**Kick-off: cordless curtain motor for round rods**

A consumer smart-home brand wants a battery curtain rod motor that tenants can hang on the rod they already have, with no drilling and no mains. We build it under contract, 100,000 a year. The brand ships it in its own box and handles returns, so hanging it up must be easy.

**It must fit**
- Round rods of 16 to 38 mm.
- A 90 mm gap between two neighbouring curtain rings.
- No more than 130 mm below the underside of the rod, 50 mm behind the rod's centre (wall brackets), and, even while it is being hung up, 40 mm above the rod.
- No more than 400 g, so that light rods don't sag.

**It must do**
- Move a curtain of 8 kg at 0.1 m/s. Rings in homes range from lined to dry metal.
- Run 3 hours on a charge, from a 3.7 V lithium-ion supply, with the motor taking 4 W. Charge by USB-C at 5 V.
- Open and close by app, by timetable, by light and room temperature, by a button, and when someone tugs the curtain.
- Go on the rod by hand, with no single pull above 40 N.
- Survive a 1 m fall. IP20, indoors, in a sunny window.

**Variants**
A version for ceiling tracks follows. Whatever holds the product on the rod must come off without tools, while the battery and electronics stay closed.

**Cost**
14 euros ex works, packed.

**Means**
We have a toolroom, moulding, board assembly and final assembly lines. Our regular suppliers cover die casting, stamping, turned and milled parts, aluminium extrusion, rubber, powder metal, springs, foam, wood, small motors and battery packs.

# The design

**What the brief comes down to**

The motor is allowed 4 W. A small coreless motor with a three-stage planetary gearbox gives about a third of that at its shaft: 0.2 N m at 64 rpm is 1.3 W. At 0.1 m/s that is 13 N at the tread, whatever the wheel's size. Rollers and tyre take about 2 N, so 11 N reach the rings. An 8 kg curtain needs 8 × 9.81 × 0.14 = 11 N on lined rings, and 20 N on dry ones at a friction of 0.25. The first is just possible, the second is not.

The load cases are:
- 13 N of traction on the thinnest rod
- spring load on the thickest rod
- 18 N on one hook if it runs into a bracket at the motor's 0.3 N m limit (20 N at the tread, less 2)
- a 1 m fall with a 90 g battery inside

**Getting grip on the rod**

1. *Clamp the rod; don't rely on weight.* A wheel on top of the rod carries at most the 400 g allowed: 3.9 N × 0.6 = 2.4 N of traction. So two hooks lie on the rod and springs draw the body up, which presses a rubber wheel on the rod from below.

2. *Put rollers in the hooks.* Each hook holds the rod in an inverted V, 30° from level, which centres any diameter. On a 38 mm rod the hooks pull with 56 N, or 64 N summed over the V's faces. Plain plastic at a friction of 0.25 would drag with 16 N, more than the drive has. Four acetal idlers of 16 mm on 2 mm pins drag with under 2 N.

3. *Use long, soft springs.* A rod of radius r needs 2.155 r between tread and apex. The gap at rest is 13.6 mm, so a 16 mm rod lifts the hooks by 3.7 mm and a 38 mm rod by 27.4 mm. The thickest rod needs almost 34 mm to pass the rear roller, so the stroke is 34 mm. Each hook has two springs of 0.21 N/mm, 105 mm free and 66 mm fitted. They give 16 N at rest, 28 N on the thickest rod and 31 N at full lift. A short spring pair with 10 mm of preload and the same 16 N would reach 60 N on the thickest rod, beyond the 40 N hand limit.

**Fitting a drive and a battery under the rod**

4. *Put the motor inside the wheel.* A 16 mm motor lying between battery and wheel, with a 2 mm wall, would push the body from 116.5 to 134.5 mm below the rod, and would need another gear stage. Inside a 30 mm wheel it costs no height. The wheel turns at 64 rpm, which gives 0.1 m/s.

5. *Keep the clamp load off the gearbox.* The wheel runs on a 20 × 27 × 4 bearing around the fixed motor sleeve and a 6 × 10 × 3 bearing in the front shell, 34.5 mm apart between centres. About 53 N splits nearly evenly between them. The D shaft turns a sintered steel hub, whose six lobes drive the coupling disc moulded round it.

6. *Use two cells.* One 18650 of 2,000 mAh gives 7.4 Wh / 4 W = 1.9 hours. Two in parallel give 3.7 hours. They stand upright, so the pack is 37.5 mm wide and the main unit 45 mm.

**Making the rod fittings removable**

7. *Use clip-on side modules.* Each carries a hook, its slider and its springs. Two hollow keys on its inner plate enter notches in the main unit and take the vertical load. Sprung latches at front and rear stop it from coming off sideways; squeeze both and it pulls off. Screws would need a tool, and one common housing would have to be opened. The hook also ends in a tongue held by two screws, so a track fitting can use the same slider.

8. *Mould the hook in glass-filled nylon.* At 18 N, with a lever of 52 mm to the tongue's root (13.2 × 3.6 mm), the stress is 18 × 52 / 28.5 = 33 MPa. The notch at its 0.8 mm fillet raises that to about 50 MPa, against about 100 MPa at break for conditioned PA6-GF30. A die-cast hook would carry this too, but trimming and painting it works against the 14 euros. The arm stands in front of the rod, cranked to clear the thickest one, and the hook opens to the rear, so that the unit goes on from the room side. With the arm behind the rod, hanging it up upright would take 75 mm or more there, where 50 mm is allowed.

**Sensing and wiring**

9. *One board behind the front face.* It carries the USB-C port, button switch, indicator, light sensor, thermistor and Bluetooth. Its neck reaches up in front of the wheel, where two Hall switches read four magnets in the disc. They give distance and direction, and notice a tug on the curtain.

10. *Current marks the end of travel.* The controller limits the start to 1.6 A and stops the run at 1.25 A, about 15 N at the tread.

11. *No wire crosses a moving joint.* The motor leads run down a duct behind the battery, under it, and up to a plug on the board. The battery has its own keyed plug.

**How the pieces are made**

- At 100,000 a year, all plastic pieces are injection moulded.
- PC-ABS: shells, covers, drum, disc, roller carriers, hoods, sensor ring and button cap. The shells part at their rims, and side slides form only the latch windows.
- Glass-filled nylon: hooks, sliders, inner plates and motor sleeve, which carry lasting load.
- Acetal: idlers, latches and spring guides, which slide or turn.
- Clear PC: sensor window and light pipe.
- Both seats of the large bearing have 24 moulded crush ribs, 0.12 mm tight. This avoids machining and serves the cost aim.
- The hub is used as sintered. Its journal has a 0.04 mm glue gap for the small bearing, so it isn't ground.
- The tyre is moulded silicone. The battery pads are die-cut foam.
- Bought: gear motor, bearings, battery pack with protection board, pins, magnets, connectors and screws. Springs are coiled outside.

**Order of assembly**

1. Screw the motor into its sleeve and press on the large bearing. Pull the tyre on the drum, glue in the disc with its magnets and small bearing, and push the wheel over the sleeve.
2. Key this drive into the rear shell, press the leads into the duct and lay the padded battery over them.
3. Fit sensor ring, button and light pipe in the front shell, then screw in the board.
4. Connect both plugs with the halves side by side. Close them over the lip and the round front bearing, and drive four screws.
5. Drop idlers and pins into the upturned carrier, put the hook over it, screw it down and snap on the hood.
6. Thread the springs on their guide and press the slider on until the guide's catches hold them squeezed. Screw on the hook, lay the hanger and latches in the cover, and close it with the plate.
7. Push both modules onto the main unit.

For service, the modules come off by hand. Four screws from behind then open the main unit.

**Check against the brief**

| Target | Verdict |
|---|---|
| Rods 16 to 38 mm | Met once it hangs: 3.7 to 27.4 mm of a 34 mm stroke. Hanging it on the thickest rod is to be tested: that takes 33.6 mm, and the rod clears the arm by only about 1 mm |
| 90 mm between rings | Met: 79.4 mm over the hook heads |
| 130 mm below the rod | Met: 116.5 mm |
| 50 mm behind the rod's centre | Met: 38 mm, at the hooks' tips; it goes on from the room side, and needs no more than that while it is being hung up |
| 40 mm above the rod | Met seated, at 29 mm, and at 35 mm while the rod passes the rear roller; missed if a hook is lifted to its stop over a 16 mm rod, at 57 mm |
| 400 g | Estimated at 330 g; to be weighed |
| 0.1 m/s | Met at 3.7 V: π × 30 × 64 / 60 = 101 mm/s; missed at full load once the cells fall below that, so the motor needs a winding that gives 64 rpm at their lowest voltage |
| 8 kg curtain | Just reached by calculation on lined rings, to be tested; missed on dry ones, where 11 N move 4.5 kg |
| 3 hours, 3.7 V, 4 W | Met with a new pack: 14.8 Wh / 4 W = 3.7 hours |
| USB-C, 5 V | Met: the port feeds a 0.8 A charger with 5 V, 1 A |
| App, timetable, light, temperature, button, tug | Hardware provided; functions to be tested |
| 40 N pull | 31 N a hook by calculation, to be tested with guide friction; missed if one hand lifts both hooks at once, at 61 N |
| 1 m fall | To be tested; ribs, shelves and foam hold the battery |
| IP20 | To be tested; no seals but the bearings' shields |
| Sunny window | Not shown: the temperature inside must be worked out against the cells' limits, and the PC-ABS carriers and bearing seats tested for creep at that heat under clamp load |
| Tool-free removal | Met: two latches, pressed 1.5 mm at about 5 N each, free a module, and the main unit stays screwed shut |
| 14 euros | Not costed; pieces, assembly and packing have to be added up before release; moulded hooks, crush-rib seats and the as-sintered hub serve it |

The weakest point is grip on a 16 mm rod. Play and the pitching of the body leave an estimated 27 N on the tyre. The end-of-travel stop at 15 N then needs a friction of 0.56, and I count on 0.6. Glossy rods must be tested. The step of a telescopic rod isn't climbed without a ramp. That ramp isn't drawn yet and stays open: it must be added, unless the buyer rules such rods out. On the thickest rod the clamp springs stand at about 990 MPa (8 × 13.9 × 4.65 / (π × 0.55³)), so they need a test for set.

**Hooks without a catch, too weak for dry rings**

- Each hook needs a stop set to the rod's size, and a catch that holds it there. With 16 mm of lift, a 16 mm rod has 57 − 18 = 39 mm above it, and the hooks are lifted singly, at 31 N; the release must keep fingers clear.
- Dry rings take 20 + 2 = 22 N at the tread, so 0.33 N m or 2.2 W, and 22 × 15 / 13 = 25 N at the end-of-travel stop, so 25 / 0.6 = 42 N on the tyre. That needs a gear motor that gives 55% of its 4 W, not a third, and bears more than 0.3 N m, and springs harder by (42 − 27) / 2 = 8 N a hook, whose pull of 31 + 8 = 39 N before guide friction has yet to be proved against the 40 N; or does the buyer accept 4.5 kg there?

The model that follows has none of this yet. Both points hold up its release, the last until the stronger drive and the pull of its springs are proved, or the buyer accepts 4.5 kg.

design.py (build123d, millimetres) builds the pieces and their assembly, and ends with product, the parts list, where each made piece names the folder of its shop programs. Its other words: bodies: what moves as one, the first standing still; joins: how the copies of a body hold; joints: a tree, each at 0 in the pose drawn; after: joints that move first; holds_by: the pair that keeps a setting, or hand, or load; stops: copies that meet at the end of a range; followers: pushed along until they touch; springs: their two ends; cables: drawn only; order: each copy with the way it comes from, and how far; show: about six seconds of the product at work; stands: false if it is held, hung or bolted down; comes_out: pulls right out; yearly: how many are made in a year; spec: the ratings, loads, sizes and flows of such a product; drives: what moves each axis. Part 1 of 2:

FILE: design.py
"""Battery curtain robot for a round rod: a main unit with the drive wheel, and two clip-on side modules with sprung hooks."""

import functools
import math

from build123d import *


# ---- Body. X runs along the rod, Y from front to back.
WIDTH, DEPTH, HEIGHT = 65, 51.6, 111.5
MID = 57  # height of the widest line, and of the latches
SEAM = 22.5  # half the width of the main unit
DRAFT = 0.7
SLOPE = math.tan(math.radians(DRAFT))
LEAN = math.tan(math.radians(1.2))  # draft of the top and the bottom
# Sections across X: x, half depth, bottom, top, fullness, fullness of the upper corners
SKIN = [
    (0, DEPTH / 2, 0, HEIGHT, 5, 12),
    (12, 25.1, 0.6, 111, 4.6, 12),
    (SEAM, 23.5, 2.6, 109.3, 4.2, 12),
    (26, 22.7, 5.5, 106.5, 4.1, 9),
    (28, 21.9, 9.5, 103.5, 4, 8),
    (30, 20.3, 16, 98.5, 3.8, 6.5),
    (31.4, 17, 25, 91, 3.4, 5),
    (32.2, 10.5, 37, 79, 2.7, 3.2),
    (WIDTH / 2, 1.5, 54, 60, 2, 2),
]
FACE = -DEPTH / 2
WALL, RIB = 2, 1.2
LIP = 1.2  # of the front shell, in the rear shell's rebate
PLAY = 0.2  # between mouldings that slide
BOND = 0.1  # gap of glued seats

# ---- Front controls
SENSOR_Z, RING_D, WINDOW_D = 78.5, 10, 5.5
RING_FLANGE, RING_TUBE_D, RING_BORE, RING_LENGTH = 1, 8.4, 6.3, 5.4
BUTTON_Z, BUTTON_D = 61.5, 8.2
BUTTON_SEAT, BUTTON_FLANGE_D, BUTTON_POCKET = -23.5, 10.4, -24.4
BUTTON_GAP, SWITCH_TRAVEL = 0.4, 0.25  # the cap stands clear of the switch
BUTTON_TRAVEL = BUTTON_GAP + SWITCH_TRAVEL
BUTTON_SPRING_D, BUTTON_WIRE, BUTTON_COILS, BUTTON_FREE = 5, 0.3, 3, 5.3
LAMP_Z, LAMP_D = 52.5, 2
PIPE_SEAT, PIPE_D, PIPE_LENGTH = -23.8, 3, 4.4
USB_Z, USB_OPENING = 23.5, (9.4, 3.7)
USB_SHELL, USB_MOUTH, USB_TONGUE, USB_HEIGHT = (8.94, 3.26), (8.34, 2.56), (6.69, 0.7), 7.5  # USB Type-C receptacle

# ---- Screws
SCREW_D, PILOT_D, CLEAR_D, BOSS_D = 2.2, 1.7, 2.4, 4.8
SMALL_D, SMALL_LENGTH, SMALL_HEAD_D, SMALL_PILOT_D, SMALL_CLEAR_D = 1.7, 5, 3.2, 1.3, 1.9  # countersunk
FILLED_PILOT = 0.05  # pilots in glass-filled nylon are so much wider
BODY_SCREWS = [(s * x, z) for x, z in ((12, 8.5), (15.5, 87)) for s in (-1, 1)]
BOSS_JOINT, WELL_D, WELL_FLOOR = -8, 4.8, 2  # the rear shell's screw wells end on the front shell's bosses

# ---- Board and battery
BOARD_BACK, BOARD_T = -16.7, 1.2
BOARD_FRONT = BOARD_BACK - BOARD_T
BOARD_W, BOARD_BOTTOM, BOARD_SHOULDER, BOARD_NECK_W, BOARD_TOP, BOARD_R = 31, 13, 82.5, 23, 93.5, 1.5
BOARD_SCREWS = [(s * 12, z) for z in (27, 77) for s in (-1, 1)]
SWITCH_W, SWITCH_BODY_H, SWITCH_H, SWITCH_BUTTON_D = 6, 3.5, 4.3, 3.5
SWITCH_TOP = BOARD_FRONT - SWITCH_BODY_H
SOCKET_Z, MOTOR_SOCKET_X, BATTERY_SOCKET_X = 56, 9.5, -9.5
PITCH, SOCKET_H, SOCKET_BACK, SOCKET_MOUTH, PLUG_GRIP, PLUG_LOCK = 2, 4.8, -1.35, 6.25, 2, 0.04  # JST PH, side entry
PACK_W, PACK_T, PACK_L, PACK_Y, PACK_Z, PACK_PLAY = 37.5, 19, 69, 3, 13.3, 0.5
CRADLES = (34, 66)
SADDLE_X, SADDLE_Y, SADDLES = BOARD_W / 2 + 0.6, -2.5, ((17, 49), (CRADLES[1] - 0.5, 80))  # the pack's flanks lie on these ribs of the front shell
DUCT_W, DUCT_Y, DUCT_FLOOR = 2, 21.3, 9  # the motor's leads run behind the pack and under it
PAD_W, PAD_H, PAD_T, PAD_R, PAD_SQUEEZE = 18, 12, 3, 1.5, 1

# ---- Drive wheel
WHEEL_Z, WHEEL_D, WHEEL_FRONT, WHEEL_REAR = 101.5, 30, -15.5, 18.5
WHEEL_GAP = 0.5
WHEEL_FLOAT = 0.5  # end play, to the rear
HUMP_D, HUMP_END, HUMP_R = 26, 25, 2.5  # behind the wheel, over the motor's tail
FLANGE_D, DISC_T, COLLAR, TYRE_EDGE = 29.4, 2.6, 5.8, 0.3
MAGNETS, MAGNET_R, MAGNET_HOLE_D = 4, 12, 2.3
MAGNET_D, MAGNET_T, MAGNET_POCKET = 3, 1.5, 1.65
DRUM_D, DRUM_BORE, SPIGOT, DOG_W, DOG_L, TYRE_KEYS = 26, 22.8, 4, 4, 2.4, 8
DRUM_L = WHEEL_REAR - WHEEL_FRONT - DISC_T
TYRE_L = DRUM_L - COLLAR
FRONT_BEARING, FRONT_BEARING_Y = (6, 10, 3), -16.7  # MR106: bore, outside, width
REAR_BEARING, REAR_BEARING_Y = (20, 27, 4), 18.3  # 6704
SEAT_RIBS, SEAT_RIB_R, SEAT_GRIP, SEAT_R = 24, 0.6, 0.12, 0.2  # crush ribs of the moulded seats, their interference, and the seats' corners
JOURNAL_PLAY = 0.04  # glue gap of the sintered journal
HUB_BACK, HUB_PAD, HUB_CORE_D, SHAFT_PLAY = 1, 0.7, 7.2, 0.06
LOBES, LOBE_R, LOBE_W, LOBE_T = 6, 5.2, 2, 1.4
HUB_SHOULDER = DISC_T + WHEEL_FRONT - FRONT_BEARING_Y
HUB_L = HUB_SHOULDER + FRONT_BEARING[2] - 0.1
MOTOR_Y, GEARBOX_D, GEARBOX_L, CAN_L = -12.2, 16, 18, 17  # three planetary stages and a 1617 motor
SHAFT_D, SHAFT_FLAT, SHAFT_L, MOTOR_BOSS_D, MOTOR_HOLES, MOTOR_HOLE_L = 3, 2.5, 7.5, 6, 12, 3.5
MOTOR_SCREW_D, MOTOR_SCREW_HEAD_D, TERMINAL_X, TERMINAL_H = 2, 3.8, 0.8, 1.4
SLEEVE_TAIL, SLEEVE_END, TAIL_KEY_W, TAIL_LEAD, WIRE_SLOT = 23, 1.3, 3, 1, 3.6
DRUM_SEAT_L, TAIL_L = WHEEL_REAR - REAR_BEARING_Y + REAR_BEARING[2], SLEEVE_TAIL - REAR_BEARING_Y

# ---- Side modules, as on the right. They and the hooks are drawn with the arm at the rear, and turned to put it in front
RIM, COVER_WALL = SEAM + 0.1, 1.6
NOTCH_Y, NOTCH_Z, NOTCH_R, SLOT_Z = -2, 96.5, 2.5, 88
GROOVE_W, GROOVE_DEPTH = 1, 0.2
# Three lines sweep over the half of each cover away from the arm, and three fade out on the arm's half: y, z from top to bottom
GROOVES = [
    [(-14.5, 98.5), (-7.2, 86.5), (-2.4, 71), (-0.8, 56), (-3.6, 36.5), (-7.5, 26.5), (-13, 17.3), (-18.7, 11.3)],
    [(-15.8, 96), (-9.3, 85.3), (-4.4, 71.5), (-2.7, 56), (-5.6, 37), (-10, 26.5), (-15.2, 18.8), (-19.8, 13.6)],
    [(-17, 93.5), (-11.5, 84), (-6.4, 72), (-4.6, 56), (-7.6, 37.5), (-12.5, 26.5), (-17.3, 20.4), (-20.7, 16.1)],
    [(12.3, 95.3), (9.1, 84), (6.7, 71), (5.6, 52)],
    [(13.9, 95.3), (10.8, 84), (8.4, 71), (7.4, 52)],
    [(15.5, 95.3), (12.5, 84), (10.1, 71), (9.2, 52)],
]
PLATE_X, PLATE_T = 22.7, 1.4
PLATE_BACK = PLATE_X + PLATE_T
PLATE_OUTLINE = (PLATE_X, 21.1, 6.9, 105.2, 4.1, 8)
PLATE_SCREWS = [(6, 17.3), *((s * 14.3, MID + k * 11.8) for s in (-1, 1) for k in (-1, 1)), (-12.4, 88)]  # four close round the latches
KEYS, KEY_W, KEY_L, KEY_H, KEY_WALL, KEY_PLAY = (22, 74), 4.4, 10, 3, 1.5, 0.3  # they carry the main unit
LEAD_IN, MOUTH_DEPTH, MOUTH_ANGLE = 0.8, 1, 35  # chamfer of what enters or slides past, and flare of the main unit's windows
LATCH_X, LATCH_OUT, LATCH_H, LATCH_GAP = 22.8, 27.8, 15, 0.3
LATCH_FACE = [(22, -23.6), (25, -22.95), (28.5, -21.6)]
LATCH_BACK, LATCH_SEAT, LATCH_TRAVEL = -12.3, -19.6, 1.5
LATCH_RAIL, RAIL_H, RAIL_FRONT, RAIL_BACK = 1.4, 1.7, -20.6, -11.2
BARB_H, BARB_TIP_H, BARB_LEG, BARB_NOSE, BARB_X, BARB_TIP, BARB_RAMP = 8, 5, -14, -15.15, 20.05, 16.5, 25
LATCH_SPRING_X, LATCH_SPRING_D, LATCH_WIRE, LATCH_COILS, LATCH_FREE = 26.1, 3.2, 0.4, 9, 11.2
CHANNEL = LATCH_TRAVEL + LATCH_BACK  # outside of the spring channel's wall
STROKE = 34
FOOT_Z, FOOT_H, SPRING_TOP = 20, 4.5, 90.5
SPRING_X, SPRINGS_Y, SPRING_D, SPRING_WIRE, SPRING_COILS, SPRING_FREE = 26.9, (-6.8, -1), 5.2, 0.55, 45, 105
YOKE_Y, YOKE_W, YOKE_T = sum(SPRINGS_Y) / 2, 4.6, 1.8  # the spring guide's head
POST_D, BLADE_W, BLADE_T, CATCH, CATCH_L, CATCH_GAP = 3.5, 3.2, 1.4, 0.6, 2.8, 0.3  # its legs
FOOT_TOP, LEDGE_Z = FOOT_Z + FOOT_H, SPRING_TOP + YOKE_T
STEM_FRONT, STEM_REAR, STEM_SOLID = 2.2, -CHANNEL - RIB - PLAY, 58  # solid where it leaves its guide
FIN_Y, FIN_W, FIN_H, FIN_BOTTOM, FIN_TOP = (STEM_FRONT + STEM_REAR) / 2, 2.4, 1, 27, 60  # foot and fin make a guide 40 long
SOCKET_T, SOCKET_REAR, SOCKET_BOTTOM, SOCKET_TOP = 6, 18, 71.5, 87  # the slider's head
TONGUE_W, TONGUE_T, TONGUE_L, TONGUE_R, TONGUE_PLAY = 13.2, 3.6, 13.7, 0.8, 0.2
FITTING_Z, FITTING_PITCH = 77, 6  # two screws, low on the tongue, where it is little bent
TONGUE_Y = (STEM_FRONT + SOCKET_REAR) / 2

# ---- Hooks. The head is bent about its origin; s runs down a leg, t stands square to it.
HOOK_X, HOOK_Z, VEE, LEG = PLATE_X + SOCKET_T / 2, 130.3, 30, 19.7
SLIDER_OUT = HOOK_X + SOCKET_T / 2
HEAD_W, BAND_TOP, BAND_BOTTOM, BELLY, TIP_SEAM_D = 28, 17.7, 8.5, 4, 0.4
HOOD_W, HOOD_RIM, HOOD_FLANK, HOOD_R = 25.6, 17.1, 58, 13.6
HOOD_SEAT, HOOD_WALL = 16.4, 1.5
ARM_T, ARM_WEB_T, ARM_EDGE = 5.2, 3.2, 0.9
# The arm's edges from the foot upward: y, z, radius. A rib stands behind its front flange.
ARM_FRONT = [(STEM_FRONT + 1, 88, 0), (11, 91, 5), (16.4, 96, 20), (24.5, 109.5, 20), (32.5, 118.5, 2), (25, 122, 0), (25, 126, 0)]
ARM_FLANGE = [(17, SOCKET_TOP, 0), (17, 90.5, 3), (19.6, 94, 20), (27.4, 107.3, 20), (36, 117, 4), (34, 126, 0)]
ARM_RIB = [(17, SOCKET_TOP, 0), (24.2, 91.5, 8), (28.8, 99.5, 12), (40.8, 110, 9), (42.5, 120, 9), (36.3, 127.5, 0)]
ROLLER_D, ROLLER_L, ROLLER_S, ROLLER_T = 16, 18, 10.4, 7.8
ROLLER_WINDOW_W, ROLLER_WINDOW_L = 17, 20.4
IDLER_HUB = 2.4  # radius
PIN_D, PIN_L, PIN_S = 2, 30, -3.2  # greased
CARRIER_W, CARRIER_BOTTOM, CARRIER_TOP, CARRIER_END, CARRIER_FOOT = 20.6, 8.8, 15.5, 28.7, -8
TAB_Y, TAB_Z, TAB_W, TAB_T = 31, -2.6, 5.4, 1.8  # where the carrier is screwed down
BRACE_Y, BRACE_T, BRACE_TOP, BRACE_GAP, BRACE_R = 29.3, 1.3, 0.5, 7.6, 1  # the cross wall over the arm's root, and its gap for the carrier's tab
LUG_W, LUG_BOTTOM, PIN_SLOT, PIN_MOUTH = 6.4, ROLLER_T - PIN_D / 2, (0.5, 27.8), 0.6  # the cheeks of the pins' slots, the slots' ends in y, and their lead-in
SNAP_W, SNAP_T, SNAP_BARB, SNAP_Z = 4.2, 1.4, 0.8, 10.3
SNAP_FACE, SNAP_CATCH, SNAP_TOP = ROLLER_WINDOW_W / 2 - PLAY, SNAP_Z - PLAY, CARRIER_TOP + 0.5

LOW = (Align.CENTER, Align.CENTER, Align.MIN)
HIGH = (Align.CENTER, Align.CENTER, Align.MAX)


# ---- Planes and outlines


def at_x(x):
    """Sketch in y, z; extrudes toward the right."""
    return Plane.YZ.offset(x)


def at_y(y):
    """Sketch in x, z; extrudes toward the front."""
    return Plane.XZ.offset(-y)


def span(u0, u1, v0, v1, mode=Mode.ADD):
    """A rectangle between limits, for the sketch that is open."""
    with Locations(((u0 + u1) / 2, (v0 + v1) / 2)):
        return Rectangle(abs(u1 - u0), abs(v1 - v0), mode=mode)


def on_leg(s, t):
    """y, z of a place on the head's rear leg."""
    c, n = math.cos(math.radians(VEE)), math.sin(math.radians(VEE))
    return s * c + t * n, t * c - s * n


def lathe(*profile):
    """A body of revolution about Z through (radius, z)."""
    with BuildPart() as body:
        with BuildSketch(Plane.XZ):
            Polygon(*profile, align=None)
        revolve(axis=Axis.Z)
    return body.part


def pin(d, length):
    """A drafted round that starts at d and grows along +Z, or shrinks along -Z if length is negative."""
    return lathe((0, 0), (d / 2, 0), (d / 2 + length * SLOPE, length), (0, length))


def between(rows, count):
    """Rows at even steps, on curves that pass through the given ones and never overshoot them."""
    steps = [math.dist(a[:4], b[:4]) for a, b in zip(rows, rows[1:])]
    rates = [[(v - u) / h for u, v in zip(a, b)] for a, b, h in zip(rows, rows[1:], steps)]
    slopes = [rates[0], *([2 * p * q / (p + q) if p * q > 0 else 0 for p, q in zip(a, b)] for a, b in zip(rates, rates[1:])), rates[-1]]
    out = []
    for i in range(count):
        s, k = i * sum(steps) / (count - 1), 0
        while k < len(steps) - 1 and s > steps[k]:
            s, k = s - steps[k], k + 1
        t, h = s / steps[k], steps[k]
        weights = (1 + 2 * t) * (1 - t) ** 2, t * t * (3 - 2 * t), t * (1 - t) ** 2 * h, t * t * (t - 1) * h
        out.append([sum(w * v for w, v in zip(weights, four)) for four in zip(rows[k], rows[k + 1], slopes[k], slopes[k + 1])])
    return out


def inset(x, y, z, wall):
    """The point of the skin that lies one wall further in."""
    return x * (1 - 2 * wall / WIDTH), y * (1 - 2 * wall / DEPTH), MID + (z - MID) * (1 - 2 * wall / HEIGHT)


def skin_section(row, wall=0, start=0):
    """The closed outline of one row of SKIN."""
    x, half, bottom, top, full, upper = row
    points = []
    for k in range(48):
        angle = math.radians(start + 7.5 * k)
        c, s = math.cos(angle), math.sin(angle)
        n = upper if s > 0 else full
        r = (abs(c) ** n + abs(s) ** n) ** (-1 / n)
        y, high = half * r * c, top - MID if s > 0 else MID - bottom
        points.append(inset(x, y, MID + (high - LEAN * abs(y)) * r * s, wall))
    return Wire([Edge.make_spline(points, periodic=True, parameters=list(range(49)))])


def middle_rows():
    """The rows of the main unit, from left to right."""
    return between([(-row[0], *row[1:]) for row in SKIN[3:0:-1]] + SKIN[:4], 15)


@functools.cache
def half_body(side, wall, past=0):
    """The front (-1) or rear (1) half of the main unit, solid, one wall inside its skin and reaching past the parting."""
    skin = Solid.make_loft([skin_section(row, wall, 90 + 90 * side) for row in middle_rows()])
    with BuildPart() as body:
        with BuildSketch(Plane.XY.offset(-5)):
            Polygon(*[(s * (SEAM - wall - y * SLOPE), side * y) for s, y in ((-1, -past), (1, -past), (1, 30), (-1, 30))], align=None)
        extrude(amount=HEIGHT + 10, dir=(0, 0, 1))
        add(skin, mode=Mode.INTERSECT)
    return body.part


def parting_outline(wall):
    """The main unit's outline on its parting, one wall inside the skin, in x, z."""
    with BuildSketch() as outline:
        with BuildLine():
            bottom, top = (Spline(*[inset(row[0], 0, row[k], wall)[::2] for row in middle_rows()]) for k in (2, 3))
            Line(bottom @ 0, top @ 0)
            Line(bottom @ 1, top @ 1)
        make_face()
        Rectangle(2 * (SEAM - wall), 3 * HEIGHT, mode=Mode.INTERSECT)
    return outline.sketch


# ---- Main unit


def wheel_opening(side, more=0):
    """The room for the wheel in the top of a shell."""
    end = WHEEL_GAP + (WHEEL_REAR + WHEEL_FLOAT if side > 0 else -WHEEL_FRONT)
    return Plane((0, side * end, WHEEL_Z), z_dir=(0, -side, 0), x_dir=(0, 0, -1)) * pin(WHEEL_D + 2 * WHEEL_GAP + more, end + 2 * LIP)


def side_window(side, y0, y1, z0, z1, beyond=0.2):
    """A hole in a side wall of the main unit, with a flared mouth."""
    flare = (MOUTH_DEPTH + 0.2) * math.tan(math.radians(MOUTH_ANGLE))
    with BuildPart() as window:
        for x, more in ((SEAM - WALL - 0.6, 0), (SEAM - MOUTH_DEPTH, 0), (SEAM + 0.2, flare), (SEAM + 0.2 + beyond, flare)):
            with BuildSketch(at_x(side * x)):
                span(min(y0, y1) - more, max(y0, y1) + more, z0 - more, z1 + more)
        loft(ruled=True)
    return window.part


def latch_window(end, side, beyond=0.2):
    """The hole in the front (-1) or rear (1) shell behind which a barb catches."""
    return side_window(side, end * (PLAY - BARB_LEG), end * (-CHANNEL - 0.3), MID - BARB_H / 2 - 0.3, MID + BARB_H / 2 + 0.3, beyond)


def key_windows():
    """The notches on the parting that take the side modules' keys; the lower one sets the height."""
    half = (KEY_W + KEY_PLAY) / 2
    return [side_window(side, -half, half, z - (KEY_L + play) / 2, z + (KEY_L + play) / 2) for side in (-1, 1) for z, play in zip(KEYS, (KEY_PLAY, 2 * KEY_PLAY))]


def pack_outline(y):
    """The battery's section, as a prism along Z about that y."""
    with BuildPart() as prism:
        with BuildSketch():
            with Locations((0, y)):
                SlotOverall(PACK_W, PACK_T)
        extrude(amount=HEIGHT)
    return prism.part


def front_ribs():
    """Bosses, seats and cradles inside the front shell."""
    with BuildPart() as ribs:
        with BuildSketch(at_y(SADDLE_Y)):  # saddles along the cells, tied to the side walls; the latches' barbs pass between them
            for s in (-1, 1):
                for low, high in SADDLES:
                    span(s * SADDLE_X, s * (SADDLE_X + RIB - 0.1), low, high)
                for z in (CRADLES[0], *(end for low, high in SADDLES for end in (low + 0.5, high - 0.5))):
                    span(s * SADDLE_X, s * SEAM, z - 0.5, z + 0.5)
        extrude(amount=DEPTH / 2, taper=-DRAFT)
        add(pack_outline(PACK_Y), mode=Mode.SUBTRACT)
        with Locations(at_y(BOSS_JOINT)), Locations(*BODY_SCREWS):
            add(pin(BOSS_D - 0.3, 20))
        with Locations(at_y(BOARD_FRONT)), Locations(*BOARD_SCREWS):
            add(pin(BOSS_D, 10))
        with BuildSketch(at_y(FRONT_BEARING_Y + 0.1)):  # bearing housing, tied to the top wall
            with Locations((0, WHEEL_Z)):
                Circle(FRONT_BEARING[1] / 2 + 1.4)
            span(-4, 4, WHEEL_Z, HEIGHT)
            with Locations((0, WHEEL_Z)):
                Circle(FRONT_BEARING[1] / 2 - 0.9, mode=Mode.SUBTRACT)
        extrude(amount=10, taper=-DRAFT)
        with Locations(at_y(BUTTON_SEAT)), Locations((0, BUTTON_Z)):
            Cylinder(BUTTON_FLANGE_D / 2 + 0.3, 2, align=LOW)
        with Locations(at_y(PIPE_SEAT + 2.5)), Locations((0, LAMP_Z)):
            add(pin(PIPE_D + 2, 5))
        add(half_body(-1, WALL / 2), mode=Mode.INTERSECT)
    return ribs.part


def make_front_shell():
    bore, outside, width = FRONT_BEARING
    with BuildPart() as shell:
        add(half_body(-1, 0))
        add(half_body(-1, WALL, 1), mode=Mode.SUBTRACT)
        with BuildSketch(at_y(LIP)):
            add(parting_outline(WALL / 2 + 0.05))
            add(parting_outline(WALL - 0.05), mode=Mode.SUBTRACT)
        extrude(amount=LIP + 0.3)
        add([wheel_opening(-1), latch_window(-1, -1), latch_window(-1, 1), *key_windows()], mode=Mode.SUBTRACT)
        add(front_ribs())
        with Locations(at_y(FRONT_BEARING_Y)), Locations((0, WHEEL_Z)):
            seat = outside / 2 + 0.01  # the standing ring is a push fit, shut in by the hub
            add(lathe((0, -1), (seat + 1.6, -1), (seat + 1.5, -0.1), (seat + 0.7, -0.1), (seat, 0.7), (seat, width), (seat - 0.8, width), (seat - 0.8, width + 0.4), (0, width + 0.4)), mode=Mode.SUBTRACT)
        for x, z in BODY_SCREWS:
            with Locations(Plane((x, BOSS_JOINT, z), z_dir=(0, 1, 0))):
                add(pin(PILOT_D + 0.1, -12 if z < MID else -14), mode=Mode.SUBTRACT)
        with Locations(at_y(BOARD_FRONT)), Locations(*BOARD_SCREWS):
            Cylinder(PILOT_D / 2, 5.8, align=LOW, mode=Mode.SUBTRACT)
        with BuildSketch(at_y(FACE + WALL + 1)):
            for z, d in ((SENSOR_Z, RING_TUBE_D + 2 * BOND), (BUTTON_Z, BUTTON_D + 0.4), (LAMP_Z, LAMP_D)):
                with Locations((0, z)):
                    Circle(d / 2)
            with Locations((0, USB_Z)):
                SlotOverall(*USB_OPENING)
        extrude(amount=WALL + 2, mode=Mode.SUBTRACT)
        with Locations(at_y(FACE + RING_FLANGE)), Locations((0, SENSOR_Z)):
            Cylinder(RING_D / 2 + BOND, 2, align=LOW, mode=Mode.SUBTRACT)
        with Locations(at_y(PIPE_SEAT)), Locations((0, LAMP_Z)):
            Cylinder(PIPE_D / 2 + BOND, 3, align=HIGH, mode=Mode.SUBTRACT)
    return shell.part


def screw_wells(more=0):
    """The counterbores in the rear shell through which the body screws go in."""
    return [Plane((x, BOSS_JOINT + WELL_FLOOR - more / 2, z), z_dir=(0, 1, 0)) * pin(WELL_D + more, 36) for x, z in BODY_SCREWS]


def hump():
    """The rear shell rises behind the wheel."""
    start = WHEEL_REAR + WHEEL_FLOAT + WHEEL_GAP
    with BuildPart() as body:
        with Locations(at_y(start)), Locations((0, WHEEL_Z)):
            add(pin(HUMP_D, start - HUMP_END))
        fillet(body.faces().sort_by(Axis.Y)[-1].edges(), HUMP_R)
    return body.part


def tail_keys(play):
    """The two keys that take the motor's torque, pointed toward the front; with play, the notches in the sleeve's tail."""
    half, nose = TAIL_KEY_W / 2 + play, REAR_BEARING_Y + WHEEL_FLOAT + WHEEL_GAP
    with BuildPart() as keys:
        for s in (-1, 1):
            with BuildSketch(at_x(s * (GEARBOX_D / 2 + 0.3 - 2 * play))):
                if play:
                    half_outline = [(half, REAR_BEARING_Y + 0.3), (half + 0.05, SLEEVE_TAIL - TAIL_LEAD / 2), (half + TAIL_LEAD, SLEEVE_TAIL + TAIL_LEAD / 2)]
                else:
                    half_outline = [(half - TAIL_LEAD, nose), (half, nose + TAIL_LEAD), (half + 0.05, HUMP_END)]
                Polygon(*[(y, k * z) for k in (1, -1) for z, y in half_outline[::k]], align=None)
            extrude(amount=3, dir=(s, 0, 0))
    return keys.part


def sleeve_socket(more=0):
    """The room for the motor sleeve's tail, with a slot for the wires."""
    seat, mouth, floor = REAR_BEARING[0] / 2 + 0.05 + more, REAR_BEARING_Y + WHEEL_FLOAT + WHEEL_GAP, SLEEVE_TAIL + WHEEL_FLOAT + more
    with BuildPart() as socket:
        with Locations(at_y(mouth)), Locations((0, WHEEL_Z)):
            add(lathe((0, 1), (seat + 0.7, 1), (seat + 0.7, 0), (seat, -0.8), (seat - 0.05, mouth - floor), (0, mouth - floor)))
        with BuildSketch(at_y(mouth - 1)):
            span(-DUCT_W / 2, DUCT_W / 2, WHEEL_Z - HUMP_D / 2, WHEEL_Z)
            span(-WIRE_SLOT / 2, WIRE_SLOT / 2, WHEEL_Z - seat - 0.5, WHEEL_Z)
        extrude(amount=mouth - 1 - floor, taper=DRAFT)
        if not more:
            with Locations((0, 0, WHEEL_Z)):
                add(tail_keys(0), mode=Mode.SUBTRACT)
    return socket.part


def pack_shelves(z, way, end):
    """The two shelves under (-1) or over (1) the pack, with a lead-in."""
    front = KEY_W / 2 + 1.5
    with BuildPart() as shelves:
        with BuildSketch(Plane.YZ):
            Polygon((front, z + way * 0.6), (front + 2, z), (DEPTH / 2, z - way * 0.3), (DEPTH / 2, z + way * (RIB + 0.3)), (front, z + way * RIB), align=None)
        extrude(amount=WIDTH / 2, both=True)
        with BuildSketch(at_y(0)):
            for s in (-1, 1):
                span(s * PAD_W / 2, s * end, 0, HEIGHT)
        extrude(amount=-DEPTH, taper=-DRAFT, mode=Mode.INTERSECT)
    return shelves.part


def rear_ribs():
    """Screw wells, battery cradle, the duct for the motor's leads and the wall of the sleeve's socket."""
    cradle_y, mouth = PACK_Y + PAD_T - PAD_SQUEEZE, REAR_BEARING_Y + WHEEL_FLOAT + WHEEL_GAP
    pack_top = PACK_Z + PACK_L
    with BuildPart() as ribs:
        with BuildSketch(at_y(cradle_y + 1)):
            with Locations(*[(0, z) for z in CRADLES]):
                Rectangle(2 * SEAM, RIB - 0.2)
        extrude(amount=-DEPTH / 2, taper=-DRAFT)
        add(pack_outline(cradle_y), mode=Mode.SUBTRACT)
        for y, top in ((cradle_y + PACK_T / 2, pack_top + 2), (mouth + PLAY, WHEEL_Z - REAR_BEARING[0] / 2)):  # the duct; the pack and its pads shut it
            with BuildSketch(at_y(y)):
                span(-DUCT_W / 2 - 1, DUCT_W / 2 + 1, SADDLES[0][0] if y < mouth else pack_top, top)
            extrude(amount=-DEPTH / 2, taper=-DRAFT)
        with BuildSketch(at_y(cradle_y + PACK_T / 2 - 0.5)):
            span(-DUCT_W / 2, DUCT_W / 2, PACK_Z, WHEEL_Z)
        extrude(amount=-DEPTH / 2, taper=DRAFT, mode=Mode.SUBTRACT)
        with BuildSketch(at_y(BOSS_JOINT + 1)):  # a floor between the wells keeps the leads off the lip
            span(-BODY_SCREWS[1][0], BODY_SCREWS[1][0], DUCT_FLOOR - 1, DUCT_FLOOR)
        extrude(amount=-DEPTH, taper=-DRAFT)
        add([pack_shelves(PACK_Z - PACK_PLAY, -1, SEAM), pack_shelves(pack_top + PACK_PLAY, 1, BOARD_W / 2)])
        with Locations(*[Plane((x, BOSS_JOINT, z), z_dir=(0, 1, 0)) for x, z in BODY_SCREWS]):
            add(pin(WELL_D + 2 * RIB, 36))
        with Locations(Plane((0, mouth, WHEEL_Z), z_dir=(0, 1, 0))):
            add(pin(REAR_BEARING[0] + 3.4, 8))
        add(half_body(1, WALL / 2, 10), mode=Mode.INTERSECT)
    return ribs.part


def make_rear_shell():
    with BuildPart() as shell:
        add([half_body(1, 0), hump()])
        add(half_body(1, WALL, 1), mode=Mode.SUBTRACT)
        with BuildSketch(at_y(LIP + PLAY)):
            add(parting_outline(WALL / 2 - 0.05))
        extrude(amount=LIP + 1, mode=Mode.SUBTRACT)
        add([wheel_opening(1), latch_window(1, -1), latch_window(1, 1), *key_windows()], mode=Mode.SUBTRACT)
        add(rear_ribs())
        add([*screw_wells(), sleeve_socket()], mode=Mode.SUBTRACT)
        with Locations(at_y(BOSS_JOINT)), Locations(*BODY_SCREWS):
            Cylinder(CLEAR_D / 2, 3 * WELL_FLOOR, mode=Mode.SUBTRACT)
    return shell.part


def make_sensor_ring():
    """Its tube shades the light sensor from the indicator."""
    with BuildPart() as ring:
        with BuildSketch(Plane.XZ):
            Polygon((WINDOW_D / 2, 0), (RING_D / 2, 0), (RING_D / 2, -RING_FLANGE), (RING_TUBE_D / 2, -RING_FLANGE), (RING_TUBE_D / 2 - 0.07, -RING_LENGTH),
                    (RING_BORE / 2 + 0.07, -RING_LENGTH), (RING_BORE / 2, -RING_FLANGE), (WINDOW_D / 2, -RING_FLANGE), align=None)
        revolve(axis=Axis.Z)
    return ring.part


def make_sensor_window():
    with BuildPart() as window:
        Cylinder(WINDOW_D / 2 - BOND, RING_FLANGE, align=HIGH)
        chamfer(window.edges().sort_by(Axis.Z)[-1], 0.2)
        with Locations((0, 0, -RING_FLANGE)):
            Cylinder(RING_BORE / 2 - BOND, 1.2, align=HIGH)
    return window.part


def make_button_cap():
    seat, stem = FACE - BUTTON_SEAT, FACE - BOARD_FRONT + SWITCH_H + BUTTON_GAP
    with BuildPart() as cap:
        Cylinder(BUTTON_D / 2, -stem, align=HIGH)
        fillet(cap.edges().sort_by(Axis.Z)[-1], 0.4)
        with Locations((0, 0, seat)):
            Cylinder(BUTTON_FLANGE_D / 2, seat - stem, align=HIGH)
        with BuildSketch(Plane.XY.offset(FACE - BUTTON_POCKET)):  # the spring's pocket, round the pin that works the switch
            Circle(BUTTON_SPRING_D / 2 + PLAY)
            Circle(1.4, mode=Mode.SUBTRACT)
        extrude(amount=stem, mode=Mode.SUBTRACT)
    return cap.part


def make_light_pipe():
    with BuildPart() as pipe:
        Cylinder(LAMP_D / 2 - BOND, 1.1, align=LOW)
        add(pin(PIPE_D, -PIPE_LENGTH))
    return pipe.part


def make_foam_pad():
    with BuildPart() as pad:
        with BuildSketch():
            RectangleRounded(PAD_W, PAD_H, PAD_R)
        extrude(amount=PAD_T)
    return pad.part


def make_main_board():
    with BuildPart() as board:
        with BuildSketch() as outline:
            span(-BOARD_W / 2, BOARD_W / 2, BOARD_BOTTOM - MID, BOARD_SHOULDER - MID)
            span(-BOARD_NECK_W / 2, BOARD_NECK_W / 2, 0, BOARD_TOP - MID)
            fillet(outline.vertices(), BOARD_R)
            with Locations(*[(x, z - MID) for x, z in BOARD_SCREWS]):
                Circle(CLEAR_D / 2, mode=Mode.SUBTRACT)
        extrude(amount=BOARD_T)
    return board.part


# ---- Drive wheel


def tyre_keys(width, height):
    """Ribs along the drum that keep the tyre from creeping."""
    with BuildPart() as keys:
        with BuildSketch(Plane.XY.offset(TYRE_L)):
            with PolarLocations(DRUM_D / 2, TYRE_KEYS, 180 / TYRE_KEYS):
                Rectangle(2 * height, width)
        extrude(amount=-TYRE_L, taper=-DRAFT)
    return keys.part


def crush_ribs(diameter, way, start, end):
    """Pointed ribs that stand into (-1) or out of (1) a moulded seat: they and the thin wall take up the moulding's scatter, and stand close so that the wall isn't bent between them."""
    r = SEAT_RIB_R
    with BuildPart() as ribs:
        with PolarLocations((diameter + way * SEAT_GRIP) / 2 - way * r, SEAT_RIBS, 180 / SEAT_RIBS):
            add(lathe((0, start), (r / 2, start), (r - (end - start) * SLOPE, start + 0.8), (r, end + 0.1), (0, end + 0.1)))
    return ribs.part


def make_wheel_drum():
    seat, depth = REAR_BEARING[1] / 2 + 0.05, DRUM_SEAT_L
    with BuildPart() as drum:
        with BuildSketch(Plane.XZ) as section:
            Polygon((seat + 0.3, 0), (FLANGE_D / 2 + COLLAR * SLOPE, 0), (FLANGE_D / 2, COLLAR), (DRUM_D / 2 + TYRE_L * SLOPE, COLLAR), (DRUM_D / 2, DRUM_L),
                    (DRUM_BORE / 2, DRUM_L), (DRUM_BORE / 2, DRUM_L - 2.8), (DRUM_BORE / 2 + 0.35, depth + 0.5), (seat - 1.2, depth), (seat, depth), (seat + depth * SLOPE, 0.3), align=None)
            fillet(section.vertices().sort_by_distance((seat, depth))[0], SEAT_R)
        revolve(axis=Axis.Z)
        add(crush_ribs(REAR_BEARING[1], -1, 0.3, depth))
        with Locations((0, 0, COLLAR)):
            add(tyre_keys(1.2, 0.5))
        with Locations((0, 0, DRUM_L)), PolarLocations(DRUM_D / 2 - 1, MAGNETS, 180 / MAGNETS):
            Box(4, DOG_W + 2 * BOND, DOG_L + PLAY, align=HIGH, mode=Mode.SUBTRACT)  # notches for the disc's dogs
    return drum.part


def make_tyre():
    with BuildPart() as tyre:
        Cylinder(WHEEL_D / 2, TYRE_L, align=LOW)
        chamfer(tyre.edges().filter_by(GeomType.CIRCLE), TYRE_EDGE)
        Cylinder(DRUM_D / 2, TYRE_L, align=LOW, mode=Mode.SUBTRACT)  # stretched over the drum's taper
        add(tyre_keys(1.2, 0.5), mode=Mode.SUBTRACT)
    return tyre.part


def d_section(diameter, flat):
    """The motor shaft's section."""
    with BuildSketch() as section:
        Circle(diameter / 2)
        span(-diameter, diameter, flat - diameter / 2, diameter, mode=Mode.SUBTRACT)
    return section.sketch


def hub_star():
    with BuildSketch() as section:
        with PolarLocations(0, LOBES // 2, angular_range=180):
            RectangleRounded(2 * LOBE_R, LOBE_W, 0.6)
        Circle(HUB_CORE_D / 2)
    return section.sketch


def hub_body():
    """The drive hub without its bore: star, shoulder and journal."""
    journal = (FRONT_BEARING[0] - JOURNAL_PLAY) / 2
    with BuildPart() as body:
        add(lathe((0, HUB_BACK), (HUB_CORE_D / 2, HUB_BACK), (HUB_CORE_D / 2, HUB_SHOULDER), (journal, HUB_SHOULDER), (journal, HUB_L - 0.3), (journal - 0.3, HUB_L), (0, HUB_L)))
        extrude(Plane.XY.offset(HUB_BACK) * hub_star(), amount=LOBE_T)
    return body.part


def make_drive_hub():
    """Steel takes the torque from the shaft's flat, and hands it to the disc on six lobes, at 5 MPa in a stall."""
    with BuildPart() as hub:
        add(hub_body())
        extrude(d_section(SHAFT_D + SHAFT_PLAY, SHAFT_FLAT + SHAFT_PLAY), amount=HUB_L, mode=Mode.SUBTRACT)
        with Locations((0, 0, HUB_BACK)):
            Cone(SHAFT_D / 2 + 0.3, SHAFT_D / 2 - 0.7, 1, align=LOW, mode=Mode.SUBTRACT)
    return hub.part


def make_coupling_disc():
    spigot, boss = DRUM_BORE / 2 - BOND, LOBE_R + 0.7
    with BuildPart() as disc:
        with BuildSketch(Plane.XZ):
            Polygon((0, HUB_BACK), (spigot - 1.3, HUB_BACK), (spigot - 1.2, -SPIGOT), (spigot - 0.3, -SPIGOT), (spigot, -2.8), (spigot, 0),
                    (FLANGE_D / 2, 0), (FLANGE_D / 2, DISC_T - 0.3), (FLANGE_D / 2 - 0.3, DISC_T), (boss + 0.4, DISC_T), (boss, DISC_T + HUB_PAD), (0, DISC_T + HUB_PAD), align=None)
        revolve(axis=Axis.Z)
        with PolarLocations((DRUM_D + DRUM_BORE) / 4 - 0.3, MAGNETS, 180 / MAGNETS):
            Box((DRUM_D - DRUM_BORE) / 2 + 0.2, DOG_W, DOG_L, align=HIGH)  # dogs
        with PolarLocations(MAGNET_R, MAGNETS):
            Cylinder(MAGNET_HOLE_D / 2, DISC_T, align=LOW, mode=Mode.SUBTRACT)
            Cylinder(MAGNET_D / 2 + BOND, MAGNET_POCKET, align=LOW, mode=Mode.SUBTRACT)
            Box(MAGNET_D + 2, MAGNET_D + 1, SPIGOT, align=HIGH, mode=Mode.SUBTRACT)  # the magnets' way in, through the spigot
        add(hub_body(), mode=Mode.SUBTRACT)
    return disc.part


def make_motor_sleeve():
    seat, bore = REAR_BEARING[0] / 2 - 0.02, GEARBOX_D / 2 + 0.1
    tail, floor = TAIL_L, SLEEVE_TAIL - MOTOR_Y
    shoulder, end = tail + REAR_BEARING[2], floor + SLEEVE_END
    with BuildPart() as sleeve:
        with BuildSketch(Plane.XZ) as section:
            Polygon((bore + floor * SLOPE, 0), (seat - 0.6, 0), (seat - shoulder * SLOPE, 0.6), (seat, shoulder), (seat + 1, shoulder),
                    (seat + 1, shoulder + RIB), (seat - 0.25, shoulder + RIB), (seat - 0.6, end - 0.4), (seat - 1, end), (MOTOR_BOSS_D / 2 + 0.1, end),
                    (MOTOR_BOSS_D / 2 + 0.1, floor), (bore, floor), align=None)
            fillet(section.vertices().sort_by_distance((seat, shoulder))[0], SEAT_R)
        revolve(axis=Axis.Z)
        add(crush_ribs(REAR_BEARING[0], 1, tail, shoulder))
        with BuildSketch(Plane.XY.offset(tail - 0.3)):  # a slot in the tail for the terminals
            span(-WIRE_SLOT / 2, WIRE_SLOT / 2, -15, -5)
        extrude(amount=-tail, taper=-DRAFT, mode=Mode.SUBTRACT)
        with Locations(Location((0, 0, SLEEVE_TAIL), (-90, 0, 0))):
            add(tail_keys(PLAY / 2), mode=Mode.SUBTRACT)
        with Locations((0, 0, end)), GridLocations(MOTOR_HOLES, 0, 2, 1):
            add(countersink(MOTOR_SCREW_HEAD_D, MOTOR_SCREW_D + PLAY), mode=Mode.SUBTRACT)
    return sleeve.part


# ---- Side modules


def arm_in_front(piece):
    """A side piece with front and rear exchanged, so that the unit goes on the rod from the room side."""
    with BuildPart() as other:
        mirror(piece, about=Plane.XZ)
    return other.part


@functools.cache
def side_skin(wall):
    """The right end of the body, solid, one wall inside its skin."""
    return Solid.make_loft([skin_section(row, wall) for row in between(SKIN[1:], 24)])


def cover_notch(wall=0):
    """What the cover leaves open behind its horn."""
    with BuildPart() as notch:
        with BuildSketch(at_x(10)) as outline:
            span(NOTCH_Y - wall + 0.2, 40, NOTCH_Z - wall + 0.2, 125)
            fillet(outline.vertices().sort_by_distance((0, 0))[0], NOTCH_R + wall)
        extrude(amount=25, taper=-DRAFT)
    return notch.part


def cover_openings():
    """The way out for slider and arm, and the notches of the two latches."""
    with BuildPart() as openings:
        with BuildSketch(at_x(SLIDER_OUT + PLAY)):
            span(STEM_FRONT - PLAY + 0.05, 35, SLOT_Z, NOTCH_Z + 5)
        extrude(amount=-10, taper=-DRAFT)
        for s in (-1, 1):
            with BuildSketch(at_y(s * LATCH_SEAT)) as notch:
                half = LATCH_H / 2 + LATCH_GAP
                Polygon((18, MID - half - 10 * SLOPE), (LATCH_OUT + LATCH_GAP, MID - half), (LATCH_OUT + LATCH_GAP, MID + half), (18, MID + half + 10 * SLOPE), align=None)
                fillet(notch.vertices().group_by(Axis.X)[-1], 1 + LATCH_GAP)
            extrude(amount=s * 8)
    return openings.part


def cover_grooves():
    """The decorative lines, as V-shaped cutters that dip into the skin and run out at both ends."""
    skin, cutters = side_skin(0), []
    for line in GROOVES:
        flat, sections = Edge.make_spline([(0, y, z) for y, z in line]), []
        for k in range(21):
            point, normal = max(skin.find_intersection_points(Axis(flat @ (k / 20), (1, 0, 0))), key=lambda hit: hit[0].X)
            root, across = point - normal * (GROOVE_DEPTH if 0 < k < 20 else -0.1), normal.cross(flat % (k / 20)).normalized()
            sections.append(Wire.make_polygon([root, *(root + (normal * GROOVE_DEPTH + across * s * GROOVE_W / 2) * 1.7 for s in (-1, 1))]))
        cutters.append(Solid.make_loft(sections))
    return cutters


def cover_ribs():
    """Guides and stops for slider, springs and latches, and the plate's bosses."""
    inside, rail, guide = -CHANNEL - RIB, LATCH_H / 2 + LATCH_GAP + 0.2, STEM_FRONT - PLAY
    floor, ceiling, ledge = FOOT_Z - 0.05, NOTCH_Z - 0.8, LEDGE_Z + 0.05
    with BuildPart() as ribs:
        with BuildSketch(at_x(PLATE_BACK)):
            span(CHANNEL, -inside, FOOT_Z + 1, ledge + RIB)
            span(inside, -CHANNEL, floor - RIB, SOCKET_BOTTOM - 0.5)
            span(guide, -CHANNEL, floor - RIB, floor)  # lower stops, under the stem and between the springs
            span(YOKE_Y - 0.7, YOKE_Y + 0.3, floor - 4, floor)
            Polygon((CHANNEL, ledge), (guide - LEAD_IN, ledge), (guide, ledge + LEAD_IN), (guide, ceiling), (guide - RIB, ceiling), (guide - RIB, ledge + RIB), (CHANNEL, ledge + RIB),
                    align=None)  # the ledge over the spring guide
            span(NOTCH_Y - COVER_WALL - 0.1, NOTCH_Y - 0.5, ledge, NOTCH_Z + 1)  # ties it to the horn
            for s in (-1, 1):
                for k in (-1, 1):
                    span(s * -RAIL_FRONT, s * 24, MID + k * rail, MID + k * (rail + RIB))  # the latches' outer stops
        extrude(amount=9, taper=-DRAFT)
        for s in (-1, 1):
            with BuildSketch(at_x(PLATE_BACK + LATCH_RAIL + 0.3)):  # the latch's rails pass through the channel's wall
                for k in (-1, 1):
                    span(s * (CHANNEL - 0.5), s * (0.5 - inside), MID + k * (LATCH_H / 2 - 0.1), MID + k * (LATCH_H / 2 + RAIL_H + PLAY))
            extrude(amount=-3, taper=-DRAFT, mode=Mode.SUBTRACT)
            with BuildSketch(Plane.XY.offset(MID)):  # lead-in for the latch spring
                Polygon((PLATE_BACK - 1, s * (CHANNEL + 1.1)), (PLATE_BACK - 1, s * (CHANNEL - 0.3)), (PLATE_BACK + 1.8, s * (CHANNEL - 0.3)), align=None)
            extrude(amount=LATCH_SPRING_D / 2, both=True, mode=Mode.SUBTRACT)
        with BuildSketch(at_x(SLIDER_OUT + PLAY)):  # the slider bears on these rails, and its fin runs between them
            for s in (-1, 1):
                span(FIN_Y + s * (FIN_W / 2 + PLAY), FIN_Y + s * (FIN_W / 2 + PLAY + RIB), FOOT_TOP, ceiling - 0.3)
        extrude(amount=5, taper=-DRAFT)
        with BuildSketch(at_x(SPRING_X + SPRING_D / 2 + PLAY)):  # ribs that keep the springs straight
            for y in SPRINGS_Y:
                span(y - RIB / 2, y + RIB / 2, FOOT_TOP + 5, SPRING_TOP - 3)
        extrude(amount=4)
        for s in (-1, 1):
            with BuildSketch(at_x(PLATE_BACK + LATCH_RAIL + 0.3)):  # the latch's rails run between these and the plate
                for k in (-1, 1):
                    span(s * (CHANNEL + 0.5), s * (RAIL_FRONT - 0.5), MID + k * (rail + 0.1), MID + k * (rail + RIB - 0.1))
            extrude(amount=7, taper=-DRAFT)
            with BuildSketch(at_x(PLATE_BACK + 0.6)):  # pocket for the latch spring
                for k in (-1, 1):
                    span(s * (CHANNEL + 0.5), s * (CHANNEL - 3), MID + k * (LATCH_SPRING_D / 2 + PLAY), MID + k * (LATCH_SPRING_D / 2 + PLAY + 1))
            extrude(amount=8, taper=-DRAFT)
        with Locations(at_x(PLATE_BACK)), Locations(*PLATE_SCREWS):
            add(pin(2.4 * SMALL_D, 9))
        add(side_skin(COVER_WALL / 2), mode=Mode.INTERSECT)
    return ribs.part


def fin(play=0):
    """The slider's fin, with sloping ends; with play, the room that it needs at the top of its stroke."""
    out, top = SLIDER_OUT + FIN_H + play, FIN_TOP + (STROKE + play if play else 0)
    with BuildPart() as blade:
        with BuildSketch(at_y(FIN_Y)):
            Polygon((SLIDER_OUT - 0.5, FIN_BOTTOM - 1), (out, FIN_BOTTOM + 0.5), (out, top - 0.4), (out - 0.4, top), (SLIDER_OUT - 0.5, top + 0.05), align=None)
        extrude(amount=FIN_W / 2 + play / 2, both=True)
    return blade.part


@functools.cache
def make_right_cover():
    with BuildPart() as room:
        add(side_skin(COVER_WALL))
        add(cover_notch(COVER_WALL), mode=Mode.SUBTRACT)
    with BuildPart() as cover:
        add(side_skin(0))
        split(bisect_by=at_x(RIM))
        add(cover_notch(), mode=Mode.SUBTRACT)
        add(room.part, mode=Mode.SUBTRACT)
        add([cover_openings(), fin(PLAY)], mode=Mode.SUBTRACT)
        add(cover_ribs())
        for y, z in PLATE_SCREWS:
            with Locations(Plane((PLATE_BACK, y, z), z_dir=(-1, 0, 0))):
                add(pin(SMALL_PILOT_D + 0.05, -4.4 if z < FOOT_Z else -5.4), mode=Mode.SUBTRACT)
        add(cover_grooves(), mode=Mode.SUBTRACT)
    return arm_in_front(cover.part)


def make_left_cover():
    with BuildPart() as cover:
        mirror(make_right_cover(), about=Plane.YZ)
    return cover.part


def countersink(head_d=SMALL_HEAD_D, shank_d=SMALL_CLEAR_D):
    """The hole for a small screw's head and shank, down from z = 0."""
    head, shank = head_d / 2, shank_d / 2
    return lathe((0, 0), (head, 0), (head, -0.1), (shank, shank - head - 0.1), (shank, -1.5), (0, -1.5))


@functools.cache
def make_right_plate():
    with BuildPart() as plate:
        extrude(Face(skin_section(PLATE_OUTLINE)), amount=PLATE_T, dir=(1, 0, 0))
        with BuildSketch(at_x(PLATE_X)):
            span(NOTCH_Y - COVER_WALL - 0.3, 30, NOTCH_Z - COVER_WALL - 0.3, 120)
            span(STEM_FRONT - PLAY, 30, SOCKET_BOTTOM - 0.3, 120)
            for s in (-1, 1):
                span(s * (CHANNEL + PLAY), s * -30, MID - LATCH_H / 2 - PLAY, MID + LATCH_H / 2 + PLAY)
        extrude(amount=PLATE_T, mode=Mode.SUBTRACT)
        with BuildSketch(at_x(PLATE_X)):
            with Locations(*[(0, z) for z in KEYS]):
                RectangleRounded(KEY_W, KEY_L, 1)
        extrude(amount=-KEY_H)
        chamfer(plate.edges().group_by(Axis.X)[0], LEAD_IN)
        with BuildSketch(at_x(PLATE_X)):
            with Locations(*[(0, z) for z in KEYS]):
                SlotOverall(KEY_L - 2 * KEY_WALL, KEY_W - 2 * KEY_WALL, rotation=90)
        extrude(amount=-KEY_H, mode=Mode.SUBTRACT)
        with Locations(*[Plane((PLATE_X, y, z), z_dir=(-1, 0, 0)) for y, z in PLATE_SCREWS]):
            add(countersink(), mode=Mode.SUBTRACT)
    return arm_in_front(plate.part)


def make_left_plate():
    with BuildPart() as plate:
        mirror(make_right_plate(), about=Plane.YZ)
    return plate.part


def tongue(play=0, more=0):
    """The hook's tongue with a fillet at its root, or with play the slider's socket with a lead-in, down from the middle of the shoulder."""
    half = (TONGUE_T + play) / 2
    with BuildPart() as blade:
        with BuildSketch(Plane.XY.offset(more)):
            Rectangle(TONGUE_T + play, TONGUE_W + play)
        extrude(amount=-TONGUE_L - more - 2 * play, taper=DRAFT)
        if play:
            with BuildSketch():
                Rectangle(TONGUE_T + play + 1, TONGUE_W + play + 1)
            extrude(amount=-0.8, taper=45)
        else:
            chamfer(blade.edges().group_by(Axis.Z)[0], 0.5)
            with BuildSketch(Plane.XZ):
                span(-half - TONGUE_R + 0.1, half + TONGUE_R - 0.1, -TONGUE_R, 0)
                with Locations(*[(s * (half + TONGUE_R - 0.05), -TONGUE_R - 0.01) for s in (-1, 1)]):
                    Circle(TONGUE_R, mode=Mode.SUBTRACT)
            extrude(amount=TONGUE_W / 2 - ARM_EDGE + 0.2, both=True)
    return blade.part


def fitting_places(z=0):
    return [(TONGUE_Y + s * FITTING_PITCH / 2, FITTING_Z - z) for s in (-1, 1)]


def leg_slots(length=FOOT_H):
    """The holes in the slider's foot, wide enough for the spring guide's catches."""
    with BuildPart() as slots:
        with BuildSketch(Plane.XY.offset(FOOT_TOP)):
            with Locations(*[(SPRING_X, y + (CATCH - 0.1) / 2) for y in SPRINGS_Y]):
                Rectangle(BLADE_T + PLAY, BLADE_W + CATCH + 0.1)
        extrude(amount=-length, taper=-DRAFT)
    return slots.part

@functools.cache
def make_right_slider():
    stem = PLATE_BACK + PLAY
    with BuildPart() as slider:
        with BuildSketch(at_x(stem)):  # stem and foot
            span(STEM_FRONT, STEM_REAR, FOOT_Z, SOCKET_BOTTOM + 1)
            span(-STEM_REAR, STEM_FRONT, FOOT_Z, FOOT_TOP)
        extrude(amount=SLIDER_OUT - stem)
        for x in (PLATE_X, SLIDER_OUT):  # head
            with BuildSketch(at_x(SPRING_X)) as head:
                span(STEM_FRONT, SOCKET_REAR, SOCKET_BOTTOM, SOCKET_TOP)
                chamfer(head.vertices().sort_by_distance((STEM_FRONT, SOCKET_TOP))[0], LEAD_IN - 0.2)
            extrude(amount=x - SPRING_X, taper=DRAFT * (x == PLATE_X))
        chamfer(slider.edges().filter_by(Axis.Z).sort_by_distance((SLIDER_OUT, SOCKET_REAR, FITTING_Z))[0], 0.6)
        add(fin())
        add(leg_slots(), mode=Mode.SUBTRACT)
        with BuildSketch(at_x(stem)):
            span(STEM_FRONT + 1.8, STEM_REAR - 1.8, FOOT_Z + 1.5, STEM_SOLID)
        extrude(amount=1.8, mode=Mode.SUBTRACT)
        with Locations((HOOK_X, TONGUE_Y, SOCKET_TOP)):
            add(tongue(TONGUE_PLAY), mode=Mode.SUBTRACT)
        with Locations(at_x(SLIDER_OUT)), Locations(*fitting_places()):
            add(countersink(), mode=Mode.SUBTRACT)
            Cylinder(SMALL_CLEAR_D / 2, SOCKET_T, align=HIGH, mode=Mode.SUBTRACT)
    return arm_in_front(slider.part)


def make_left_slider():
    with BuildPart() as slider:
        mirror(make_right_slider(), about=Plane.YZ)
    return slider.part


def make_spring_guide():
    """It carries both clamp springs, down from their upper seat. Its catches hook under the slider's foot and keep the springs squeezed
    until the hanger lies in its cover; the ends of its round posts stop the stroke."""
    stop, catch = FOOT_TOP + STROKE + 0.05 - SPRING_TOP, FOOT_Z - CATCH_GAP - SPRING_TOP
    half, tip = BLADE_W / 2, catch - CATCH_L
    legs = [(0, y - YOKE_Y) for y in SPRINGS_Y]
    with BuildPart() as guide:
        Box(YOKE_W, SPRINGS_Y[1] - SPRINGS_Y[0] + SPRING_D - PLAY, YOKE_T, align=LOW)
        chamfer(guide.edges().group_by(Axis.Z)[-1], 0.6)
        with Locations(*legs):
            Cylinder(POST_D / 2, -stop, align=HIGH)
        with BuildSketch(Plane.YZ):
            with Locations(*[(y, 0) for _, y in legs]):
                Polygon((half - 0.1, stop + 1), (0.1 - half, stop + 1), (-half, stop - 1), (-half, catch), (-half - CATCH, catch), (-half - CATCH, catch - 1), (0.5 - half, tip), (half - 0.8, tip),
                        (half, tip + 1.5), (half, stop - 1), align=None)
        extrude(amount=BLADE_T / 2, both=True)
    return guide.part


def latch_hollow():
    """The room for the spring behind the latch's tab."""
    with BuildPart() as hollow:
        with BuildSketch(at_y(LATCH_SEAT)):
            span(PLATE_BACK + 0.25, LATCH_OUT + 1, 1.5 - LATCH_H / 2, LATCH_H / 2 - 1.5)
        extrude(amount=-9, taper=-DRAFT)
    return hollow.part


def make_latch():
    """As at the front on the right, about its own mid height."""
    grow = 11 * SLOPE  # the tab is full size at its back
    heel = BARB_X - 0.35  # where the barb's ramp ends
    with BuildPart() as latch:
        with BuildSketch(at_y(LATCH_BACK)) as outline:
            span(LATCH_X - grow / 2, LATCH_OUT + grow / 2, -LATCH_H / 2, LATCH_H / 2)
            fillet(outline.vertices().group_by(Axis.X)[-1], 1)
        extrude(amount=13, taper=DRAFT)
        with BuildSketch():
            with BuildLine():
                face = ThreePointArc(*LATCH_FACE)
                Polyline(face @ 0, ((face @ 0).X, -30), ((face @ 1).X, -30), face @ 1)
            make_face()
        extrude(amount=LATCH_H, both=True, mode=Mode.SUBTRACT)
        with Locations(*[face @ u + Vector(0, 0.25) for u in (0.3, 0.5, 0.7)]):
            Cylinder(0.45, LATCH_H - 4)  # grip ribs
        for end, root in ((RAIL_FRONT, LATCH_H / 2 - 1), (RAIL_BACK, LATCH_H / 2 + PLAY)):  # rails
            with BuildSketch(at_y(LATCH_BACK)):
                for k in (-1, 1):
                    span(PLATE_BACK + 0.1, PLATE_BACK + 0.1 + LATCH_RAIL, k * root, k * (LATCH_H / 2 + RAIL_H))
            extrude(amount=LATCH_BACK - end, taper=DRAFT)
        add(latch_hollow(), mode=Mode.SUBTRACT)
        with Locations(Plane((LATCH_SPRING_X, LATCH_SEAT, 0), z_dir=(0, 1, 0))):
            Cone(LATCH_SPRING_D / 2 - LATCH_WIRE - 0.1, 0.8, 4.5, align=LOW)
        with BuildSketch():  # barb
            Polygon((LATCH_X + 0.5, LATCH_BACK), (BARB_TIP, LATCH_BACK), (BARB_TIP, BARB_NOSE + (heel - BARB_TIP) * math.tan(math.radians(BARB_RAMP))), (heel, BARB_NOSE),
                    (BARB_X, BARB_NOSE), (BARB_X, BARB_LEG), (LATCH_X + 0.5, BARB_LEG), align=None)
        extrude(amount=BARB_H / 2, both=True)
        with BuildSketch(at_y(LATCH_BACK)):  # it tapers to its tip, and finds the window's height
            for k in (-1, 1):
                Polygon((BARB_TIP, k * BARB_TIP_H / 2), (heel, k * BARB_H / 2), (BARB_TIP, k * BARB_H / 2), align=None)
        extrude(amount=LATCH_BACK - BARB_NOSE, dir=(0, -1, 0), mode=Mode.SUBTRACT)
    return latch.part


def coil(outside, wire, length):
    with BuildPart() as spring:
        Cylinder(outside / 2, length, align=LOW)
        Cylinder(outside / 2 - wire, length, align=LOW, mode=Mode.SUBTRACT)
    return spring.part


def make_clamp_spring():
    return coil(SPRING_D, SPRING_WIRE, SPRING_TOP - FOOT_TOP)


def make_latch_spring():
    return coil(LATCH_SPRING_D, LATCH_WIRE, CHANNEL - LATCH_SEAT)


def make_button_spring():
    return coil(BUTTON_SPRING_D, BUTTON_WIRE, SWITCH_TOP - BUTTON_POCKET)


# ---- Hooks


def bent(half):
    """A head with that half section (x, t): a bend over the rod, two straight legs and two round ends."""
    faces = []
    for edge in (Plane.XZ * half).edges():
        if edge.center().X > 0.01:
            leg = [Face.extrude(edge, (0, LEG, 0)), Face.extrude(edge.mirror(Plane.YZ), (0, LEG, 0)), Face.revolve(edge, 180, Axis.Z).translate((0, LEG, 0))]
            side = [Face.revolve(edge.rotate(Axis.X, -VEE), 2 * VEE, Axis.X), *(face.rotate(Axis.X, -VEE) for face in leg)]
            faces += [face.rotate(Axis.Z, turn) for face in side for turn in (0, 180)]
    return Solid(Shell(faces)).fix().clean()


def vee_slab(low, high, length, width):
    """The bent layer between two heights t, as far as s = length."""
    with BuildPart() as slab:
        with BuildSketch(Plane.YZ):
            with BuildLine():
                for t in (low, high):
                    RadiusArc((0, t), on_leg(0, t), t)
                Polyline(on_leg(0, low), on_leg(length, low), on_leg(length, high), on_leg(0, high))
                mirror(about=Plane.YZ)
            make_face()
        extrude(amount=width / 2, both=True)
    return slab.part


def hook_room():
    """The tray inside the head, with the hood's rebate."""
    wall, seat = HEAD_W / 2 - 1.8, HOOD_W / 2 + 0.15
    with BuildSketch() as half:
        Polygon((0, BELLY + 1.8), (9, BELLY + 2), (wall - 1.3, BAND_BOTTOM - 0.7), (wall - 0.2, BAND_BOTTOM + 1.5), (wall, HOOD_SEAT), (seat, HOOD_SEAT),
                (seat + 0.05, BAND_TOP + 1), (0, BAND_TOP + 1), align=None)
    return bent(half.sketch)
